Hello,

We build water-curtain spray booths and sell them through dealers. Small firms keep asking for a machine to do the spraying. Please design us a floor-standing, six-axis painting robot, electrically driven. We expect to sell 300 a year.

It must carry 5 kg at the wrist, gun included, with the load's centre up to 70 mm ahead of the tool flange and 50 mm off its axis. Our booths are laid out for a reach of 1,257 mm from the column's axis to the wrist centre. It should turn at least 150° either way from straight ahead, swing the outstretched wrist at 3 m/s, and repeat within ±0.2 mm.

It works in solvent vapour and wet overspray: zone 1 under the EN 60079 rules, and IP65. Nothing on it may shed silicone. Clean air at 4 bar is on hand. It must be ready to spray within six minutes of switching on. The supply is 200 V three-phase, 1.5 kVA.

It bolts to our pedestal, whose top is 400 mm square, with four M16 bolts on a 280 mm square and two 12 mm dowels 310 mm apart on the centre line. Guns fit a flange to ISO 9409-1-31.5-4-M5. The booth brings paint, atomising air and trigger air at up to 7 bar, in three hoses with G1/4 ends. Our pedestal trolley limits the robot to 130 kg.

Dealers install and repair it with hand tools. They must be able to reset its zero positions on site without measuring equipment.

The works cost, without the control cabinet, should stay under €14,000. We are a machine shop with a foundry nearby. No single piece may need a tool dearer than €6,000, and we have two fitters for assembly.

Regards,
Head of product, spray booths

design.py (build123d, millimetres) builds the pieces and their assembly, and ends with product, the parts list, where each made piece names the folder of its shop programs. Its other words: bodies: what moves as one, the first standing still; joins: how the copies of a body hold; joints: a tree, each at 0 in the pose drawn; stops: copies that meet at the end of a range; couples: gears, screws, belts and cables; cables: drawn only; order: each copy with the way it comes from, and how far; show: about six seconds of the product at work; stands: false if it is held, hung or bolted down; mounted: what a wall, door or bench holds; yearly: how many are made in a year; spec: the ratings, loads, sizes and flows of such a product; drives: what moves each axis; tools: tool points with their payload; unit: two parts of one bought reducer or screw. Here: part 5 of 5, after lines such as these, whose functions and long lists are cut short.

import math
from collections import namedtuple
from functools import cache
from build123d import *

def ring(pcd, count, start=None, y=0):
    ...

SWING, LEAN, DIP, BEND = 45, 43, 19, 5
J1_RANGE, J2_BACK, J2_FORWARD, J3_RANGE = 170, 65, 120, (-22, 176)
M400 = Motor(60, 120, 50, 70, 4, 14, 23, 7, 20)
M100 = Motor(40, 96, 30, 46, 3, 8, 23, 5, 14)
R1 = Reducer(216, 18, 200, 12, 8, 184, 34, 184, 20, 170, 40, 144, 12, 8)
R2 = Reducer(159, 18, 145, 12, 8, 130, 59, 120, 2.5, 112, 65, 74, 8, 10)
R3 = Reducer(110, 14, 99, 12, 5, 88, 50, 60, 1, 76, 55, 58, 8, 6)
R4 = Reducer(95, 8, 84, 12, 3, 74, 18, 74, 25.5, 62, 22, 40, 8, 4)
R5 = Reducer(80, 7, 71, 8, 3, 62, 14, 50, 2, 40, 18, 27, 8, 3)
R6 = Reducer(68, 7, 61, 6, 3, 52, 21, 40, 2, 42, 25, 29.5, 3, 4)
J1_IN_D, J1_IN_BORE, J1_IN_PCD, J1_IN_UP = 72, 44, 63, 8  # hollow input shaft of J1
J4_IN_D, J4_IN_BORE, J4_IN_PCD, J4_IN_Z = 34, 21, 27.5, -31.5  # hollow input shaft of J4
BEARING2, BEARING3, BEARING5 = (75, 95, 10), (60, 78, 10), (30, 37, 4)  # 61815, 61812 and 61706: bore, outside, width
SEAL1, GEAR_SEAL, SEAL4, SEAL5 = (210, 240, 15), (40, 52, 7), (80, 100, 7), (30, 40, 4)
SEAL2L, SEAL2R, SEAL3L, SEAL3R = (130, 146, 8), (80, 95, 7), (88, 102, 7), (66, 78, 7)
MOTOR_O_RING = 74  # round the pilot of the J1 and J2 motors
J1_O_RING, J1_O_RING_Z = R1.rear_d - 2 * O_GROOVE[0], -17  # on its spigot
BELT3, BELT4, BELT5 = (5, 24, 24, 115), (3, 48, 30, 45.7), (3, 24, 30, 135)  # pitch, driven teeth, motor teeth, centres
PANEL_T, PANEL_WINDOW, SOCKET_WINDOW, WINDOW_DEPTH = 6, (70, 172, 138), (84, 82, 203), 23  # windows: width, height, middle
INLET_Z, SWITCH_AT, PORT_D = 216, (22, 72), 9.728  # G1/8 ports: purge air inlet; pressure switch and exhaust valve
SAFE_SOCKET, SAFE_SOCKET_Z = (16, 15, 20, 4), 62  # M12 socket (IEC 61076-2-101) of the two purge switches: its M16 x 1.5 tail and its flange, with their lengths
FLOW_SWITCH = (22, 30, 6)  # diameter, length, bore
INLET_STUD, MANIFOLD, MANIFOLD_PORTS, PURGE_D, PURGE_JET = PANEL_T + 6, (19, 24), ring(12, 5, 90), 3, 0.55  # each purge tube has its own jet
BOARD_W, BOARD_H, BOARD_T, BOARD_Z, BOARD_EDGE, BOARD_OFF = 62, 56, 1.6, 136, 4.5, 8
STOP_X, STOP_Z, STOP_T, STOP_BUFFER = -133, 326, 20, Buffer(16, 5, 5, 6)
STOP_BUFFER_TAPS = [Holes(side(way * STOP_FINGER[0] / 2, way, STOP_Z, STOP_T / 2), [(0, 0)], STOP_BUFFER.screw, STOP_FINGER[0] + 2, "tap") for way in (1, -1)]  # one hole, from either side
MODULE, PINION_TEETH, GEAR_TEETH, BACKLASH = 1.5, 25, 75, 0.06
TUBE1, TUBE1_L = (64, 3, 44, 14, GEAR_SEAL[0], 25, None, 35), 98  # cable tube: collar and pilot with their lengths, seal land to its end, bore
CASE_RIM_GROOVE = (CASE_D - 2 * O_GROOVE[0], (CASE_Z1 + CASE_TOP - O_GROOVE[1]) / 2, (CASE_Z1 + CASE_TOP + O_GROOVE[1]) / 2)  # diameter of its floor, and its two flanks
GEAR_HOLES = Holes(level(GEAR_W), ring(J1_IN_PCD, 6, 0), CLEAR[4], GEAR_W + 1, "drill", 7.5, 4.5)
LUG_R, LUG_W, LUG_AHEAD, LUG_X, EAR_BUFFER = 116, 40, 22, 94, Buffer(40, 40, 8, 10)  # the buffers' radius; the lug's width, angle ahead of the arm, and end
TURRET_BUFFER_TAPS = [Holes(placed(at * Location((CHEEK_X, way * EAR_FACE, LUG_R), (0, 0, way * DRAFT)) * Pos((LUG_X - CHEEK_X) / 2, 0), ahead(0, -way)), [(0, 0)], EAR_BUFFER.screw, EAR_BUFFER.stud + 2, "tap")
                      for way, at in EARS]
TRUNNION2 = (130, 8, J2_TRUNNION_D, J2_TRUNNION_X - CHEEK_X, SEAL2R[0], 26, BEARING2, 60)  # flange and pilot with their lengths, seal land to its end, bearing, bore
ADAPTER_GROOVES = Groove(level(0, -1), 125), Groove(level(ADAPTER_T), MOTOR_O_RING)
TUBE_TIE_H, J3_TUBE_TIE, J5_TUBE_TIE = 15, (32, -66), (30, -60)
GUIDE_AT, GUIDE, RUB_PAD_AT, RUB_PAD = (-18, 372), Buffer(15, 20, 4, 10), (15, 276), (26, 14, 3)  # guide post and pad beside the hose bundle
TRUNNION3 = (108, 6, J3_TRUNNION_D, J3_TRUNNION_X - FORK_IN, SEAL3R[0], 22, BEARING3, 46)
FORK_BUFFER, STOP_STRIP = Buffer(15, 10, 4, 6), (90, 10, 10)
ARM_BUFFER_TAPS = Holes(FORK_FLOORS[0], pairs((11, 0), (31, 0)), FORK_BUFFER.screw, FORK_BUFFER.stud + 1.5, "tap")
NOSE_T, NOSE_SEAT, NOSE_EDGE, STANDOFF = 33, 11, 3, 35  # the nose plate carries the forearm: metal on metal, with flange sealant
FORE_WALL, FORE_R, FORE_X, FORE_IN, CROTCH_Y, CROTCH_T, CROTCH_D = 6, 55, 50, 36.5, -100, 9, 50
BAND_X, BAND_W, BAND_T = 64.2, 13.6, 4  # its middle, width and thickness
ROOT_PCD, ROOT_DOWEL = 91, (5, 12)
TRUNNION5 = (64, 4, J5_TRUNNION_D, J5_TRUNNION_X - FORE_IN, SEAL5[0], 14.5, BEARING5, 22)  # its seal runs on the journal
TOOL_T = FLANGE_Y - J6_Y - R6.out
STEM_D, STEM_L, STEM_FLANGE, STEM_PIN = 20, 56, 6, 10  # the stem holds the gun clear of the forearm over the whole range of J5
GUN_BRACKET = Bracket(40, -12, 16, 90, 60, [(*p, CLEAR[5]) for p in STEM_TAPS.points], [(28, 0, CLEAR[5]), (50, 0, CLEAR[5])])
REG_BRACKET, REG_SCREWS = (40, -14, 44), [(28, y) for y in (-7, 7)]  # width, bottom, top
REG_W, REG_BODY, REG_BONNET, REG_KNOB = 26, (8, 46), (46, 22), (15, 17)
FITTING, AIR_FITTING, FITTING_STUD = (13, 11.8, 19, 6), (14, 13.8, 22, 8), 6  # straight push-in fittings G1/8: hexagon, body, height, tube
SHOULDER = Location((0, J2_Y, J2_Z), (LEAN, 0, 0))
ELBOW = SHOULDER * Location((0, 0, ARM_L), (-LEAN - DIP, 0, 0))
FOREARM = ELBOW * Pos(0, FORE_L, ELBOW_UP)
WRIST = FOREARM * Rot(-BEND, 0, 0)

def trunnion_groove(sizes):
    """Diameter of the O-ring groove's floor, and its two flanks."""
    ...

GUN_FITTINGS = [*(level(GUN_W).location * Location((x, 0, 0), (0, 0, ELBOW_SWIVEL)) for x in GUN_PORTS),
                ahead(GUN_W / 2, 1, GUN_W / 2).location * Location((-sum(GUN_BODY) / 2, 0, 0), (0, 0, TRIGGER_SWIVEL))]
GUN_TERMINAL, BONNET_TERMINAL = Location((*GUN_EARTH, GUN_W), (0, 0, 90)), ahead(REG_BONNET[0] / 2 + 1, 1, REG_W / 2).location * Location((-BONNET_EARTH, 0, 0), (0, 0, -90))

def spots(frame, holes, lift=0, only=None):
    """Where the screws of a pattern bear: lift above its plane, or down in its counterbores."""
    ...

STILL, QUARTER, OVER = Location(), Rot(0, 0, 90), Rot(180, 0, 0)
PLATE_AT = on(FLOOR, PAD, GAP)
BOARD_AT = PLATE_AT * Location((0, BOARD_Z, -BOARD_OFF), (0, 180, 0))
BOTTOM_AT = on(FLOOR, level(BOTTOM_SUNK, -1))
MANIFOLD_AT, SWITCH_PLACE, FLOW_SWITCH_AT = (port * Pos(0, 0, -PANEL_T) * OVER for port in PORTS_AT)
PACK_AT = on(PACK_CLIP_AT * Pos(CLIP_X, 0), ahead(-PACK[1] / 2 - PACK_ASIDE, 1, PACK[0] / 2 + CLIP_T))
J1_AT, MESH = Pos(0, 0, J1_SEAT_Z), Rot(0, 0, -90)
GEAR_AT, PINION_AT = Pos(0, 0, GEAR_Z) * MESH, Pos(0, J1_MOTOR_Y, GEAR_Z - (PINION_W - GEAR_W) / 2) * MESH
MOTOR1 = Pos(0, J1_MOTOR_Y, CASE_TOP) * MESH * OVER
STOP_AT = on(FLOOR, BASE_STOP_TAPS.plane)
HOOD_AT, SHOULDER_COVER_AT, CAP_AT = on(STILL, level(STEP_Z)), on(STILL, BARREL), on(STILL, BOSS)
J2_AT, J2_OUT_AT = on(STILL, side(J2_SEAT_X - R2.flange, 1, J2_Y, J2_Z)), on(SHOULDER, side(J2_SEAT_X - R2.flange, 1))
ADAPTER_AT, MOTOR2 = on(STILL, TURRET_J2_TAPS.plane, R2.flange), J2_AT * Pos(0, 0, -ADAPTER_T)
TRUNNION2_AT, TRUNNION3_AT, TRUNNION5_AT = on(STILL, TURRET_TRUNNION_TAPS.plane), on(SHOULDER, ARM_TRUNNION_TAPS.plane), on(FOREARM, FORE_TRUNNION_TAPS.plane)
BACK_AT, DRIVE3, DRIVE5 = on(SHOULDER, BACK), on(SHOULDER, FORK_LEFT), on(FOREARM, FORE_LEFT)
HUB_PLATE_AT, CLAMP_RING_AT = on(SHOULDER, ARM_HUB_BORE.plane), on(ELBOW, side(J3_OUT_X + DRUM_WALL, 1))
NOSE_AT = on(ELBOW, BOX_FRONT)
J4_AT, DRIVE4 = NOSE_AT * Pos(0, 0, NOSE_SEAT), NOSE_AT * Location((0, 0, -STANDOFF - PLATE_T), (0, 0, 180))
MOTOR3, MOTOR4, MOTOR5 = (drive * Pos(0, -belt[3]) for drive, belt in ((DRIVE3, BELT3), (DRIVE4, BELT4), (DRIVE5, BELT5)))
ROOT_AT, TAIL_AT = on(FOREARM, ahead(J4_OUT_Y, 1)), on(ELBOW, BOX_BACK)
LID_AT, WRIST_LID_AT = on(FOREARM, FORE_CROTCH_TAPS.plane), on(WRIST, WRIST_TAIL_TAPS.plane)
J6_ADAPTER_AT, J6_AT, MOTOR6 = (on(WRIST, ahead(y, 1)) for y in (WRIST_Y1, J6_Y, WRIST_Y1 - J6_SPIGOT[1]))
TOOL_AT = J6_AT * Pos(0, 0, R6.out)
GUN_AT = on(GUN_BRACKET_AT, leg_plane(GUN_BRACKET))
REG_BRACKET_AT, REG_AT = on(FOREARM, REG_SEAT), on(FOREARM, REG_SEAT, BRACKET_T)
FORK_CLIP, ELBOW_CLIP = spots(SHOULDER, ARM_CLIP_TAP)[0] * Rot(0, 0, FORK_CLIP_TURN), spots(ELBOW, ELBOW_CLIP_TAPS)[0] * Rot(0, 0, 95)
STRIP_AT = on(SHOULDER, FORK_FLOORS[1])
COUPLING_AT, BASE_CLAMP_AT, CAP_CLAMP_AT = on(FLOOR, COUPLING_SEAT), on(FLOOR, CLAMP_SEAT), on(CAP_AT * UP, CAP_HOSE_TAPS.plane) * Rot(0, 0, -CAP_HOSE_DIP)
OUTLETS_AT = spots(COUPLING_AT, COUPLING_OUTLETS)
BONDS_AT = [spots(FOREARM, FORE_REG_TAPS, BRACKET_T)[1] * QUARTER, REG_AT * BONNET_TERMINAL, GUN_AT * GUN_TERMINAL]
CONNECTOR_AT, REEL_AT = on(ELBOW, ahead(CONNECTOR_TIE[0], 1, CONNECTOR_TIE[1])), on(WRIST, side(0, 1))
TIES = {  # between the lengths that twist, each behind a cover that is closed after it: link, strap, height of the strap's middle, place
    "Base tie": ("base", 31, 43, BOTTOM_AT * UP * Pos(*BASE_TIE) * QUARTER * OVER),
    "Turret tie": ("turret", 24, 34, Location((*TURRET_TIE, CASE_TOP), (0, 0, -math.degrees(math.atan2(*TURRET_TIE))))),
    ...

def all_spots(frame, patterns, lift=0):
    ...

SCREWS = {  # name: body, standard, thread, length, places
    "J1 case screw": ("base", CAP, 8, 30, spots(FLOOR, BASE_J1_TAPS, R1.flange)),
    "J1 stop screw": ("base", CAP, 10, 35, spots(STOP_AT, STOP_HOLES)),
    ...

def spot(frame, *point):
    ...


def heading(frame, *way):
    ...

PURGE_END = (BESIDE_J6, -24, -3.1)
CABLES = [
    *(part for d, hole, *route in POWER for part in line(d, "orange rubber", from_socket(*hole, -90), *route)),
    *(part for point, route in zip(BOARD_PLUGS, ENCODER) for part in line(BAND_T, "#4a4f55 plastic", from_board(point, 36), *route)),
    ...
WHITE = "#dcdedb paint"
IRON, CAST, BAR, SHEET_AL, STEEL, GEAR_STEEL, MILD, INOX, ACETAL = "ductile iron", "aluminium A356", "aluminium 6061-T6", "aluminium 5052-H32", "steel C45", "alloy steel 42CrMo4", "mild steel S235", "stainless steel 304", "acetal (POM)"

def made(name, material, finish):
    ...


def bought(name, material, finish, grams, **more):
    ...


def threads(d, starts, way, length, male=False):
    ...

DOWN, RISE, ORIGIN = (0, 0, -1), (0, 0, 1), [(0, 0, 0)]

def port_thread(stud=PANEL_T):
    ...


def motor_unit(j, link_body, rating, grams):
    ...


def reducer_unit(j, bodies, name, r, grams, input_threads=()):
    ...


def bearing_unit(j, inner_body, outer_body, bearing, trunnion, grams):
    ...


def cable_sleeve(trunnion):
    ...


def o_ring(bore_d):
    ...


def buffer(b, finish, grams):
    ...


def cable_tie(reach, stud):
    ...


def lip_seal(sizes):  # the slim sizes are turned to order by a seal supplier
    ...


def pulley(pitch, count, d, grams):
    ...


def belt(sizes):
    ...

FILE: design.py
def standoff(d, length, stud, grams):
    tapped = threads(d, ORIGIN, DOWN, stud, True) + threads(d, [(0, 0, length)], DOWN, 2 * d + (d > 3))
    return bought(f"hexagon standoff M{d} x {length}, male and female", "steel", "zinc steel", grams, threads=tapped)


def terminal_thread(place):
    return threads(4, [place.position], -Plane(place).z_dir, 7)


def regulator_thread(d, above, length, male=False):
    return threads(d, [(REG_BODY[1] + above, 0, REG_W / 2)], (-1, 0, 0), length, male)


GASKETS = {"Socket": "base", "Connector": ["base"] * 2, "Bottom": "base", "Hood": "turret", "Shoulder": "turret", "Cap": "turret", "Arm": "arm", "Fork": ["arm"] * 2,
           "Tail": "elbow", "Forearm": ["forearm"] * 2, "Fork lid": "forearm", "Wrist": "wrist"}
J1_REDUCER = "cycloidal reducer, hollow, size 27, 41 to 1, 265 N m, with main bearings, open to grease on top, with a drain port and two FKM lip seals below"
REGULATOR = "paint pressure regulator, hand set, 0 to 7 bar, on a block with push-in ports and two through ways for air, with an earth terminal"
IN_LINE = "wire-to-wire crimp connector, 2 x 7 poles at 4.2 mm, 600 V 7 A, keyed and latched"
ENCODER_IN_LINE = "wire-to-wire crimp connector, 2 x 9 poles at 3 mm, gold contacts, keyed and latched"
GUN_THREADS = threads(5, [(x, y, 0) for x, y, _ in GUN_BRACKET.leg_holes], RISE, 10) + terminal_thread(GUN_TERMINAL) + [t for p in GUN_FITTINGS for t in threads(PORT_D, [p.position], -Plane(p).z_dir, 8)]
PIECES = {  # name: the body of its copies (or of each copy), and what it is
    **{name: (body, made(name, material, finish)) for name, body, material, finish in (
        ("Base", "base", IRON, WHITE), ("Bottom plate", "base", MILD, "zinc steel"), ("Socket plate", "base", MILD, WHITE), ("Battery board", "base", "FR4", "green plastic"),
        ("Stop finger", "base", "structural steel S355", WHITE), ("Hose coupling", "base", INOX, "stainless steel"), ("J2 hub plate", "arm", STEEL, "blackened steel"), ("J3 clamp ring", "elbow", STEEL, "blackened steel"),
        ("Gear case", "turret", IRON, "nickel"), ("Centre gear", "J1 input", GEAR_STEEL, "bright steel"), ("Pinion", "J1 rotor", GEAR_STEEL, "bright steel"), ("J1 cable tube", "turret", STEEL, "chrome"),
        ("Turret", "turret", CAST, WHITE), ("Hood", "turret", CAST, WHITE), ("Shoulder cover", "turret", CAST, WHITE), ("Cable cap", "turret", CAST, WHITE), ("J2 motor adapter", "turret", STEEL, "blackened steel"),
        ("Lower arm", "arm", CAST, WHITE), ("Arm cover", "arm", SHEET_AL, WHITE), ("Belt cover", "arm", CAST, WHITE), ("Fork cover", "arm", CAST, WHITE), ("J3 motor plate", "arm", MILD, "zinc steel"),
        ("Elbow housing", "elbow", CAST, WHITE), ("Tail cover", "elbow", CAST, WHITE), ("Nose plate", "elbow", BAR, WHITE), ("J4 motor plate", "elbow", MILD, "zinc steel"),
        ("Forearm flange", "forearm", BAR, WHITE), ("J4 cable tube", "forearm", ACETAL, "white plastic"), ("Forearm", "forearm", CAST, WHITE), ("Forearm cover", ["forearm"] * 2, CAST, WHITE),
        ("Fork lid", "forearm", SHEET_AL, WHITE), ("J5 motor plate", "forearm", MILD, "zinc steel"), ("Regulator bracket", "forearm", SHEET_AL, "aluminium"),
        ("Wrist body", "wrist", CAST, WHITE), ("Wrist lid", "wrist", SHEET_AL, WHITE), ("J6 motor adapter", "wrist", BAR, "aluminium"), ("J5 cable reel", "wrist", "PA12", "white plastic"),
        ("Tool flange", "tool", INOX, "stainless steel"), ("Gun stem", "tool", BAR, "aluminium"), ("Gun bracket", "tool", SHEET_AL, "aluminium"))},
    **{f"{name} gasket": (body, made(f"{name} gasket", "rubber FKM", "grey rubber")) for name, body in GASKETS.items()},
    **motor_unit(1, "turret", "750 W 2.39 N m", 3200), **motor_unit(2, "turret", "1 kW 3.18 N m", 3700), **motor_unit(3, "arm", "400 W 1.27 N m", 1700),
    **motor_unit(4, "elbow", "100 W 0.32 N m", 700), **motor_unit(5, "forearm", "100 W 0.32 N m", 700), **motor_unit(6, "wrist", "50 W 0.16 N m", 550),
    **reducer_unit(1, ("base", "turret", "J1 input"), J1_REDUCER, R1, (2200, 6000, 700), threads(4, [(*p, R1.out + J1_IN_UP) for p in GEAR_HOLES.points], DOWN, 9)),
    **reducer_unit(2, ("turret", "arm", "J2 rotor"), "cycloidal reducer, size 42, 126 to 1, 412 N m, with main bearings, open to grease at both ends", R2, (3500, 2680, 120)),
    **reducer_unit(3, ("arm", "elbow", "J3 input"), "cycloidal reducer, size 110, 119 to 1, 122 N m, with main bearings, sealed and greased for life", R3, (1550, 1230, 45)),
    **reducer_unit(4, ("elbow", "forearm", "J4 input"), "strain wave reducer, hollow unit 20, 50 to 1, 25 N m, with crossed roller bearing, sealed and greased for life", R4, (1030, 220, 80), threads(3, [(*p, J4_IN_Z) for p in ring(J4_IN_PCD, 6, 0)], RISE, 5.5)),
    **reducer_unit(5, ("forearm", "wrist", "J5 input"), "strain wave reducer, flat unit 17, 100 to 1, 16 N m and 37 at peak, with crossed roller bearing and FKM output seal, greased for life", R5, (360, 110, 10)),
    **reducer_unit(6, ("wrist", "tool", "J6 rotor"), "strain wave reducer, flat unit 14, 80 to 1, 5.4 N m and 16 at peak, with crossed roller bearing and FKM output seal, nickel plated, greased for life", R6, (260, 148, 12)),
    **bearing_unit(2, "turret", "arm", BEARING2, TRUNNION2, 150), **bearing_unit(3, "arm", "elbow", BEARING3, TRUNNION3, 105), **bearing_unit(5, "forearm", "wrist", BEARING5, TRUNNION5, 8),
    "J1 reducer output seal": ("base", bought(J1_REDUCER, "rubber FKM", "black rubber", 23)), "J1 reducer input seal": ("turret", bought(J1_REDUCER, "rubber FKM", "black rubber", 15)), "Base O-ring": ("base", o_ring(J1_O_RING)),
    "J1 seal": ("base", lip_seal(SEAL1)), "J2 left seal": ("arm", lip_seal(SEAL2L)), "J2 right seal": ("arm", lip_seal(SEAL2R)),
    "J3 left seal": ("elbow", lip_seal(SEAL3L)), "J3 right seal": ("elbow", lip_seal(SEAL3R)), "J4 seal": ("elbow", lip_seal(SEAL4)),
    "J5 right seal": ("wrist", lip_seal(SEAL5)), "Centre gear seal": ("J1 input", lip_seal(GEAR_SEAL)), "J1 O-ring": ("turret", o_ring(trunnion_groove(TUBE1)[0])),
    "Turret O-ring": ("turret", o_ring(CASE_RIM_GROOVE[0])), "Motor O-ring": (["turret"] * 2, o_ring(MOTOR_O_RING)), "Adapter O-ring": ("turret", o_ring(ADAPTER_GROOVES[0].d)),
    "J3 pulley": (["J3 rotor", "J3 input"], pulley(*BELT3[:2], M400.shaft, 40)), "Motor pulley": (["J4 rotor", "J5 rotor"], pulley(3, BELT4[2], M100.shaft, 24)), "J5 pulley": ("J5 input", pulley(*BELT5[:2], M100.shaft, 17)),
    "J4 pulley": ("J4 input", bought("timing pulley HTD 3M, 48 teeth, 9 mm belt, flange mounting, bore 21", "aluminium 6061", "aluminium", 34)),
    "J3 belt": ("arm", belt(BELT3)), "J4 belt": ("elbow", belt(BELT4)), "J5 belt": ("forearm", belt(BELT5)),
    "Power socket": ("base", bought("bulkhead socket of size 16 A for a locking plug, coded, 25 crimp poles of 10 A and earth, 250 V, sealed to IP65", "PA6-GF30", "#2b2d2c plastic", 110)),
    "Signal socket": ("base", bought("bulkhead socket of size 16 A for a locking plug, coded otherwise, 25 crimp poles, gold contacts, sealed to IP65", "PA6-GF30", "#2b2d2c plastic", 110)),
    "Purge socket": ("base", bought("M12 panel socket, 4 poles, blue for intrinsically safe circuits, M16 x 1.5 with O-ring, potted", "brass", "#5aa9e6 plastic", 18,
                                    threads=threads(SAFE_SOCKET[0], ORIGIN, DOWN, SAFE_SOCKET[1], True))),
    "Battery pack": ("base", bought("intrinsically safe battery 3.6 V 2.4 Ah, not rechargeable, potted with its protection (fuse and resistor), with lead and plug", "PA6", "#5aa9e6 plastic", 24)),
    "Battery clip": ("base", bought("nylon P-clip 16 mm", "PA6", "white plastic", 2)),
    "Wrist connector socket": ("elbow", bought(IN_LINE, "PA6", "white plastic", 7)), "Wrist connector plug": ("elbow", bought(IN_LINE, "PA6", "white plastic", 6)),
    "Encoder connector socket": ("elbow", bought(ENCODER_IN_LINE, "PA6", "black plastic", 4)), "Encoder connector plug": ("elbow", bought(ENCODER_IN_LINE, "PA6", "black plastic", 3)),
    "Tube union": ("elbow", bought("twin push-in union, two 3 mm tubes", "PBT-GF30", "black plastic", 9)),
    "Purge inlet": ("base", bought("push-in bulkhead fitting G1/8, 6 mm tube", "brass", "black plastic", 12, threads=port_thread(INLET_STUD))),
    "Purge manifold": ("base", bought("push-in distributor, G1/8 female to five 3 mm tubes, with a 0.55 mm jet in each", "brass", "brass", 60, threads=threads(PORT_D, ORIGIN, RISE, 9))),
    "Pressure switch": ("base", bought("electronic differential pressure switch G1/8, 200 Pa, intrinsically safe", "brass", "brass", 60, threads=port_thread())),
    "Relief valve": ("base", bought("bulkhead relief valve G1/8, opens at 3 kPa, 100 l/min, with spark arrester", "brass", "brass", 28, threads=port_thread(INLET_STUD))),
    "Flow switch": ("base", bought("air flow switch G1/8 female, closes at 54 l/min, intrinsically safe", "brass", "brass", 70, threads=threads(PORT_D, ORIGIN, RISE, 9))),
    "Earth lug": ("base", bought("ring terminal M6, 2.5 mm2, tinned", "copper", "zinc steel", 2.5)), "Wrist lug": ("wrist", bought("angled ring terminal M3, 1 mm2, tinned", "copper", "zinc steel", 0.6)),
    "Bonding lug": (["forearm", "forearm", "tool"], bought("ring terminal M4, 1.5 mm2, tinned", "copper", "zinc steel", 1)),
    **{name: (body, cable_tie(reach, name == "Turret tie")) for name, (body, _, reach, _) in TIES.items()}, "Tube tie": (["arm", "forearm"], cable_tie(TUBE_TIE_H, True)), "Band tie": (["forearm"] * 2, cable_tie(BAND_X - FORE_X, True)),
    "Wrist tie": ("wrist", bought("cable tie 3.6 mm, heat stabilised", "PA6", "black plastic", 0.8)), "Reel tie": ("wrist", bought("cable tie 4.8 mm", "PA6", "black plastic", 0.4)),
    "J2 cable sleeve": ("turret", cable_sleeve(TRUNNION2)), "J3 cable sleeve": ("arm", cable_sleeve(TRUNNION3)),
    "Vent bush": (["arm", "forearm"], bought("flanged polymer bush 6 x 8 x 5, as tube guard", "acetal (POM)", "white plastic", 0.2)),
    "Board standoff": (["base"] * 4, standoff(3, BOARD_OFF, PANEL_T, 1.5)), "Motor standoff": (["elbow"] * 4, standoff(4, STANDOFF, 8, 11)),
    "J1 buffer": (["base"] * 2, buffer(STOP_BUFFER, "black rubber", 3)), "J2 buffer": (["turret"] * 2, buffer(EAR_BUFFER, "white plastic", 80)), "J3 buffer": (["arm"] * 4, buffer(FORK_BUFFER, "grey rubber", 3)),
    "J3 stop strip": ("arm", bought("self-adhesive polyurethane buffer strip {} x {} x {}, 90 Shore A".format(*STOP_STRIP), "TPU", "black rubber", 11)),
    "Turret dowel": ("turret", {"bought": "ISO2338 6x16"}), "Nose dowel": (["elbow"] * 2, {"bought": "ISO2338 5x14"}), "Forearm dowel": ("forearm", {"bought": "ISO2338 {}x{}".format(*ROOT_DOWEL)}),
    "Tool dowel": ("tool", bought("diamond locating pin 5 mm, straight, with press-fit shank, hardened", "steel", "ground steel", 1.5)), "Stem dowel": ("tool", {"bought": f"ISO2338 5x{STEM_PIN}"}),
    "Grease nipple": (["turret"] * 2, bought("grease nipple DIN 71412 A, M6", "steel", "zinc steel", 3, threads=threads(6, ORIGIN, DOWN, 5, True))),
    "Coupling fitting": (["base"] * 2, bought("push-in fitting G1/8, 6 mm tube, straight, for solvents", "stainless steel", "stainless steel", 10, threads=port_thread(FITTING_STUD))),
    "Coupling air fitting": ("base", bought("push-in fitting G1/8, 8 mm tube, straight", "brass", "nickel", 12, threads=port_thread(FITTING_STUD))),
    "Hose clamp": (["base", "turret"], bought("hose clamp DIN 3015-1, group 2, 16 mm, two ribbed halves with cover plate", "PA6", "white plastic", 45)),
    "Hose clip": (["arm", "arm", "elbow"], bought("nylon P-clip 16 mm", "PA6", "white plastic", 2)),
    "Hose guide": ("arm", buffer(GUIDE, "white plastic", 6)),
    "Rub pad": ("arm", bought("self-adhesive rubber pad 26 x 14 x 3", "rubber", "black rubber", 1.3)),
    "Regulator body": ("forearm", bought(REGULATOR, "acetal (POM)", "white plastic", 60, threads=threads(4, [(*p, 0) for p in REG_SCREWS], RISE, 11.5) + regulator_thread(10, 0, 6))),
    "Regulator bonnet": ("forearm", bought(REGULATOR, "stainless steel", "chrome", 110, threads=regulator_thread(10, 0, 5, True) + regulator_thread(6, REG_BONNET[1], 9) + terminal_thread(BONNET_TERMINAL))),
    "Regulator knob": ("forearm", bought(REGULATOR, "PA6", "black plastic", 5, threads=regulator_thread(6, REG_BONNET[1], 8, True))),
    "Spray gun": ("tool", bought("automatic spray gun, 0.8 mm nozzle, G1/8 ports, M4 earth terminal", "aluminium", "aluminium", 360, threads=GUN_THREADS)),
    "Paint fitting": ("tool", bought("push-in elbow G1/8, 6 mm tube, swivelling, for solvents", "stainless steel", "black plastic", 12, threads=port_thread(FITTING_STUD))),
    "Air fitting": ("tool", bought("push-in elbow G1/8, 8 mm tube, swivelling", "brass", "black plastic", 13, threads=port_thread(FITTING_STUD))),
    "Trigger fitting": ("tool", bought("push-in elbow G1/8, 6 mm tube, swivelling", "brass", "black plastic", 11, threads=port_thread(FITTING_STUD))),
    **{name: ([body] * len(places), {"bought": f"{standard} M{d}x{length}"}) for name, (body, standard, d, length, places) in SCREWS.items()},
}
COPIES = {name: {f"{name}-{k + 1}": body for k, body in enumerate([bodies] if isinstance(bodies, str) else bodies)} for name, (bodies, _) in PIECES.items()}
BODIES = ["base", "turret", "arm", "elbow", "forearm", "wrist", "tool", "J1 input", "J1 rotor", "J2 rotor", "J3 input", "J3 rotor", "J4 input", "J4 rotor", "J5 input", "J5 rotor", "J6 rotor"]


def hinge(name, link_body, moves, frame, axis=RISE, travel=None):
    return {"name": name, "type": "hinge", "on": link_body, "moves": moves, "at": spot(frame, 0, 0, 0), "axis": heading(frame, *axis), **({"range": travel} if travel else {})}


# ---------------------------------------------------------------- order of assembly
def put(names, frame=None, way=1, travel=250):
    """Copies that come in along a frame's z axis; a piece's name stands for all its copies."""
    copies = [copy for name in names.split(", ") for copy in COPIES.get(name, [name])]
    return {"put": copies, **({"from": heading(frame, 0, 0, way), "travel": travel} if frame else {})}


def drive_in(name, travel=250):
    return put(name, SCREWS[name][4][0], 1, travel)


def way_out(frame, *moves):
    """A way out, leg by leg along a frame's axes."""
    return [[Vector(move).length * v for v in heading(frame, *Vector(move).normalized())] for move in moves]


def one_by_one(name, places, travel):
    return [put(copy, place, 1, travel) for copy, place in zip(COPIES[name], places)]


def set_screws(name, travel):
    return one_by_one(name, SCREWS[name][4], travel)


def stretched_on(name):
    return {**put(name), "in_place": "opened"}


def unit(prefix):
    return ", ".join(name for name in PIECES if name.startswith(prefix) and "bought" in PIECES[name][1] and name not in SCREWS)


def group(name, frame, way, travel, *steps):
    return [{"group": name, "steps": list(steps)}, put("@" + name, frame, way, travel)]


def closed(gasket, cover, screw, frame):
    return [put(gasket, frame), put(cover, frame), drive_in(screw)]


def supported(j, frame, *seal):
    sleeve = [put(f"J{j} cable sleeve", frame)] * (f"J{j} cable sleeve" in PIECES)
    return [put(unit(f"J{j} bearing"), frame), *(put(name, frame) for name in seal), *group(f"J{j} trunnion", frame, 1, 250, put(f"J{j} trunnion"), stretched_on(f"J{j} O-ring"), *sleeve),
            drive_in(f"J{j} trunnion screw")]


def belted(j, frame, motor_pulley, driven_pulley):
    motor = group(f"J{j} motor", frame, 1, 250, put(unit(f"J{j} motor")), put(f"J{j} motor plate", frame), drive_in(f"J{j} motor screw"), put(motor_pulley, frame), *set_screws(f"J{j} motor set screw", 60))
    return [put(driven_pulley, frame), *set_screws(f"J{j} input set screw", 100), *motor, {**put(f"J{j} belt"), "in_place": "wound"}, drive_in(f"J{j} plate screw")]


ALONG_ARM, ABOVE = SHOULDER, Pos(0, 0, 1)
ORDER = [
    put("Base"), drive_in("J1 grease plug"), *group("J1 reducer", ABOVE, 1, 250, put(unit("J1 reducer")), stretched_on("Base O-ring")), drive_in("J1 case screw"),
    put("J1 seal", ABOVE), put("Centre gear", ABOVE), put("Centre gear seal", ABOVE), drive_in("Centre gear screw"),
    *group("turret", ABOVE, 1, 300, put("Gear case"), stretched_on("Turret O-ring"), put("Turret dowel", ABOVE), *group("J1 tube", ABOVE, 1, 150, put("J1 cable tube"), stretched_on("J1 O-ring")), drive_in("J1 tube screw"),
           put("Grease nipple-1, Turret tie, Motor O-ring-1", ABOVE), put("Turret", ABOVE), drive_in("Gear case screw")),
    drive_in("J1 output screw", 320), drive_in("Eye bolt plug"), drive_in("Test plug"), *one_by_one("J2 buffer", all_spots(STILL, TURRET_BUFFER_TAPS), 60),
    *group("J1 stop", STOP_AT, 1, 100, put("Stop finger"), *one_by_one("J1 buffer", all_spots(STOP_AT, STOP_BUFFER_TAPS), 30)), drive_in("J1 stop screw"),
    *group("J1 motor", ABOVE, 1, 350, put(unit("J1 motor")), put("Pinion", MOTOR1), drive_in("Pinion set screw", 60)), drive_in("J1 motor screw", 300),
    *closed("Hood gasket", "Hood", "Hood screw", HOOD_AT),
    *group("lower arm", ALONG_ARM, 1, 300, put("Lower arm"), drive_in("J2 grease plug"), put("J2 left seal", J2_AT, -1), *one_by_one("J3 buffer", spots(SHOULDER, ARM_BUFFER_TAPS), 60), put("J3 stop strip", STRIP_AT, 1, 60), put("Arm gasket", BACK_AT),
           *group("arm cover", BACK_AT, 1, 100, put("Arm cover"), put("Arm tie", BACK_AT, -1), drive_in("Arm tie screw")), drive_in("Arm cover screw"),
           put("Hose clip-1, Hose guide, Rub pad", BACK_AT, 1, 60), drive_in("Arm clip screw"), put("Hose clip-2", FORK_CLIP, 1, 60), drive_in("Fork clip screw")),
    put(unit("J2 reducer"), J2_AT, -1), put("J2 hub plate", HUB_PLATE_AT), drive_in("J2 output screw"), *supported(2, TRUNNION2_AT, "J2 right seal"),
    *group("J2 motor", J2_AT, -1, 250, put("J2 motor adapter"), put("Adapter O-ring", J2_AT), put("Grease nipple-2, Motor O-ring-2", J2_AT, -1),
           put(unit("J2 motor"), J2_AT, -1), drive_in("J2 motor screw")), drive_in("J2 case screw"),
    *group("elbow", ALONG_ARM, 1, 350, put("Elbow housing"), put("J3 left seal", DRIVE3), put("Nose dowel", NOSE_AT),
           *({**put(name), "path": [[x, 0, 0], [100 * v for v in heading(TAIL_AT, *RISE)]]} for name, x in (("Twist tie", 6), ("Connector tie", 6), ("Elbow tie", -6))), *set_screws("Elbow tie screw", 100)),
    put(unit("J3 reducer"), DRIVE3), drive_in("J3 case screw"), put("J3 clamp ring", CLAMP_RING_AT), drive_in("J3 output screw"), *supported(3, TRUNNION3_AT, "J3 right seal"),
    *belted(3, DRIVE3, "J3 pulley-1", "J3 pulley-2"),
    *group("J4 drive", NOSE_AT, 1, 250, put("Nose plate"), put(unit("J4 reducer"), NOSE_AT), drive_in("J4 case screw"), put("J4 seal", NOSE_AT), put("J4 pulley", NOSE_AT, -1), drive_in("J4 pulley screw"), put("Motor standoff", NOSE_AT, -1),
           *group("J4 motor", NOSE_AT, -1, 100, put(unit("J4 motor")), put("J4 motor plate", NOSE_AT), drive_in("J4 motor screw"), put("Motor pulley-1", NOSE_AT), *set_screws("J4 motor set screw", 60)),
           {**put("J4 belt"), "in_place": "wound"}, drive_in("J4 plate screw")),
    drive_in("Nose screw"),
    *group("forearm", NOSE_AT, 1, 250, put("Forearm flange"), put("Forearm dowel, J4 cable tube", NOSE_AT), drive_in("J4 tube screw"), put("Forearm", NOSE_AT), drive_in("Forearm screw")),
    drive_in("J4 output screw", 450),  # with a long driver, through the floor of the fork

    {**put("Forearm tie"), "path": way_out(FOREARM, (0, 0, -17), (0, 60, 0), (100, 0, 0))}, drive_in("Forearm tie screw"),
    *closed("Fork lid gasket", "Fork lid", "Fork lid screw", LID_AT),
    *group("wrist", LID_AT, 1, 250, put("Wrist body"), *closed("Wrist gasket", "Wrist lid", "Wrist lid screw", WRIST_LID_AT)),
    put(unit("J5 reducer"), DRIVE5), drive_in("J5 case screw"), {**put("J5 output screw"), "path": way_out(WRIST, (18, 0, 0), (0, 150, 0))},
    *supported(5, TRUNNION5_AT, "J5 right seal"), *belted(5, DRIVE5, "Motor pulley-2", "J5 pulley"),
    # The J6 motor is plugged and its leads are strapped on while it is still outside; they are drawn out through the J5 trunnion as it slides in, and the reel goes on over them.
    *group("J6 motor", J6_AT, 1, 250, put("J6 motor adapter"), put(unit("J6 motor"), J6_AT, -1), put("Wrist lug", J6_AT, -1), drive_in("J6 motor screw"), {**put("Wrist tie"), "in_place": "tied"}),
    put("J5 cable reel", REEL_AT), {**put("Reel tie"), "in_place": "tied"}, put("Band tie", REEL_AT), put("Tube tie, Vent bush", DRIVE5),
    put(unit("J6 reducer"), J6_AT), drive_in("J6 case screw"), *group("tool flange", J6_AT, 1, 250, put("Tool flange"), put("Tool dowel", J6_AT, -1)), drive_in("Tool flange screw"),
    put("Bottom gasket", BOTTOM_AT), *group("bottom plate", BOTTOM_AT, 1, 250, put("Bottom plate"), put("Base tie", ABOVE), drive_in("Base tie screw")), drive_in("Bottom screw"),
    *closed("Forearm gasket-1", "Forearm cover-1", "Left forearm cover screw", DRIVE5), *closed("Forearm gasket-2", "Forearm cover-2", "Right forearm cover screw", TRUNNION5_AT),
    put(unit("Encoder connector"), TAIL_AT), put("Tube union", TAIL_AT), put(unit("Wrist connector"), TAIL_AT), *closed("Tail gasket", "Tail cover", "Tail cover screw", TAIL_AT),
    *closed("Fork gasket-1", "Belt cover", "Belt cover screw", DRIVE3), *closed("Fork gasket-2", "Fork cover", "Fork cover screw", TRUNNION3_AT),
    *closed("Shoulder gasket", "Shoulder cover", "Shoulder cover screw", SHOULDER_COVER_AT), *closed("Cap gasket", "Cable cap", "Cable cap screw", CAP_AT),
    put("Earth lug", PLATE_AT, 1, 320), drive_in("Earth screw", 320), put("Socket gasket", PLATE_AT),
    *group("socket plate", PLATE_AT, 1, 250, put("Socket plate"), put("Connector gasket", PLATE_AT), put("Power socket, Signal socket, Purge socket, Purge inlet, Relief valve", PLATE_AT), drive_in("Socket screw"),
           put("Purge manifold, Pressure switch, Flow switch, Board standoff", BOARD_AT), put("Battery board", BOARD_AT), drive_in("Board screw"),
           *group("battery", BOARD_AT, 1, 100, put("Battery clip"), put("Battery pack", PACK_AT, 1, 60)), drive_in("Battery clip screw")),
    drive_in("Socket plate screw"),
    *group("coupling", COUPLING_AT, 1, 100, put("Hose coupling"), put("Coupling fitting, Coupling air fitting", OUTLETS_AT[0])), drive_in("Coupling screw"),
    put("Hose clamp-1", BASE_CLAMP_AT), drive_in("Base clamp screw"), put("Hose clamp-2, Hose clip-3", CAP_AT), drive_in("Cap clamp screw"), drive_in("Elbow clip screw"),
    *group("regulator", REG_AT, 1, 150, put("Regulator bracket"), put("Regulator body, Regulator bonnet, Regulator knob", REG_AT), drive_in("Regulator screw"),
           put("Bonding lug-2", BONDS_AT[1]), drive_in("Bonnet earth screw")), put("Bonding lug-1", REG_AT), drive_in("Regulator bracket screw"),
    *group("gun stem", J6_AT, 1, 250, put("Gun stem"), put("Stem dowel", J6_AT, -1)), drive_in("Gun stem screw"),
    put("Gun bracket", J6_AT), drive_in("Gun bracket screw"), put("Spray gun", GUN_AT), drive_in("Gun screw"), put("Bonding lug-3", GUN_AT), drive_in("Gun earth screw"),
    *(put(name, GUN_AT * place) for name, place in zip(("Paint fitting", "Air fitting", "Trigger fitting"), GUN_FITTINGS)),
]

product = {
    "name": "Six-axis painting robot",
    "yearly": 300,
    "pieces": {name: entry for name, (_, entry) in PIECES.items()},
    "bodies": {body: [copy for copies in COPIES.values() for copy, its in copies.items() if its == body] for body in BODIES},
    "joins": [
        *([f"{a}-1", f"{b}-1", "press"] for a, b in (
            ("J1 seal", "Base"), ("J2 left seal", "Lower arm"), ("J2 right seal", "Lower arm"), ("J3 left seal", "Elbow housing"), ("J3 right seal", "Elbow housing"), ("J4 seal", "Nose plate"),
            ("J5 right seal", "Wrist body"), ("Centre gear seal", "Centre gear"), ("Turret dowel", "Gear case"), ("Forearm dowel", "Forearm flange"), ("Tool dowel", "Tool flange"), ("Stem dowel", "Gun stem"))),
        *([copy, "Elbow housing-1", "press"] for copy in COPIES["Nose dowel"]), *([copy, f"J{j} motor plate-1", "press"] for copy, j in zip(COPIES["Vent bush"], (3, 5))),
        *([f"J{j} bearing outer ring-1", f"{seat}-1", "glue"] for j, seat in ((2, "Lower arm"), (3, "Elbow housing"), (5, "Wrist body"))),
        *([f"J{j} cable sleeve-1", f"J{j} trunnion-1", "snap"] for j in (2, 3)), ["J5 cable reel-1", "Wrist body-1", "snap"],
        ["Wrist tie-1", "J6 motor brake-1", "tie"], ["Reel tie-1", "J5 cable reel-1", "tie"], ["Rub pad-1", "Arm cover-1", "glue"], ["J3 stop strip-1", "Lower arm-1", "glue"], ["Battery clip-1", "Battery pack-1", "clamp"],
        *(["Connector tie-1", copy, "tie"] for copy in ("Wrist connector socket-1", "Encoder connector socket-1", "Tube union-1")),
    ],
    # With the paint gear fitted, the controller keeps the gun off the base, and J4 out of -90 to -175 while J3 is below -16, where the regulator would meet the lower arm
    "joints": [
        hinge("J1", "base", "turret", J1_AT, RISE, [-J1_RANGE - SWING, J1_RANGE - SWING]),
        hinge("J2", "turret", "arm", SHOULDER, (-1, 0, 0), [LEAN - J2_BACK, LEAN + J2_FORWARD]),
        hinge("J3", "arm", "elbow", ELBOW, (1, 0, 0), list(J3_RANGE)),
        hinge("J4", "elbow", "forearm", FOREARM, (0, 1, 0), [-190, 190]),
        hinge("J5", "forearm", "wrist", WRIST, (1, 0, 0), [BEND - 145, BEND + 145]),
        hinge("J6", "wrist", "tool", J6_AT, RISE, [-360, 360]),
        hinge("J1 input", "turret", "J1 input", GEAR_AT), hinge("J1 rotor", "turret", "J1 rotor", PINION_AT), hinge("J2 rotor", "turret", "J2 rotor", MOTOR2),
        hinge("J3 input", "arm", "J3 input", DRIVE3), hinge("J3 rotor", "arm", "J3 rotor", MOTOR3), hinge("J4 input", "elbow", "J4 input", DRIVE4), hinge("J4 rotor", "elbow", "J4 rotor", MOTOR4),
        hinge("J5 input", "forearm", "J5 input", DRIVE5), hinge("J5 rotor", "forearm", "J5 rotor", MOTOR5), hinge("J6 rotor", "wrist", "J6 rotor", MOTOR6),
    ],
    "stops": [{"joint": joint, "at": at, "between": [f"{mover}-1", f"{joint} {stop}"]} for joint, mover, ends, stops in (
        ("J1", "Turret", (-J1_RANGE - SWING, J1_RANGE - SWING), ("buffer-1", "buffer-2")), ("J2", "Lower arm", (LEAN - J2_BACK, LEAN + J2_FORWARD), ("buffer-1", "buffer-2")),
        ("J3", "Elbow housing", J3_RANGE, ("buffer-1", "stop strip-1"))) for at, stop in zip(ends, stops)],
    "couples": [  # the J1 motor rides on its reducer's output, which takes one off that ratio
        *({"follows": follower, "drive": f"J{j}", "ratio": ratio, "between": [f"J{j} reducer input-1", f"J{j} reducer output-1"], "unit": True}
          for j, follower, ratio in ((1, "J1 input", 40), (2, "J2 rotor", -126), (3, "J3 input", 119), (4, "J4 input", -50), (5, "J5 input", 100), (6, "J6 rotor", -80))),
        {"follows": "J1 rotor", "drive": "J1 input", "ratio": -GEAR_TEETH / PINION_TEETH, "between": ["Pinion-1", "Centre gear-1"]},
        *({"follows": f"J{j} rotor", "drive": f"J{j} input", "between": wheels, "belt": f"J{j} belt-1"}
          for j, wheels in ((3, ["J3 pulley-1", "J3 pulley-2"]), (4, ["Motor pulley-1", "J4 pulley-1"]), (5, ["Motor pulley-2", "J5 pulley-1"]))),
    ],
    # Motor torque x ratio x efficiency (0.85 cycloidal, 0.7 strain wave), or the reducer's rating where that is less.
    "drives": [{"joint": f"J{j}", "by": [f"J{j} motor stator-1", f"J{j} motor rotor-1"], "rated": rated, "peak": peak, "speed": speed, "brake": True}
               for j, rated, peak, speed in ((1, 240, 660, 185), (2, 340, 1000, 185), (3, 122, 244, 185), (4, 17.5, 53, 360), (5, 13, 34, 410), (6, 5.4, 16, 500))],
    "tools": [{"on": "Tool flange-1", "at": spot(TOOL_AT, 0, 0, TOOL_T), "payload_kg": 5}],
    "cables": CABLES,
    "order": ORDER,
    "show": [
        {"move": {"J1": -30, "J2": 55, "J3": 70, "J4": -60, "J5": -35, "J6": 60}, "seconds": 1.2},
        {"move": {"J1": 30, "J4": 60, "J6": -60}, "seconds": 1},
        {"move": {"J2": 75, "J3": 62, "J4": 100, "J5": -32, "J6": -100}, "seconds": 0.5},
        {"move": {"J1": -30, "J4": -100, "J6": 100}, "seconds": 1.1},
        {"move": {"J1": 0, "J2": 70, "J3": 105, "J4": 0, "J5": -90, "J6": 0}, "seconds": 1},
        {"move": {"J1": 0, "J2": 0, "J3": 0, "J4": 0, "J5": 0, "J6": 0}, "seconds": 1.2},
    ],
    "stands": False,
    "mounted": ["Base-1"],
    "spec": {"grams": 110000, "volts": 200, "watts": 1500, "ip": 65, "mates": [["Tool flange-1", "PCD 31.5"], ["Base-1", "holes 280"]],
             "flows": [{"of": "air", "bar": 0.03, "in": spot(WRIST, *PURGE_END), "out": spot(FLOW_SWITCH_AT, 0, 0, FLOW_SWITCH[1] / 2), "bore": 4}]},
}
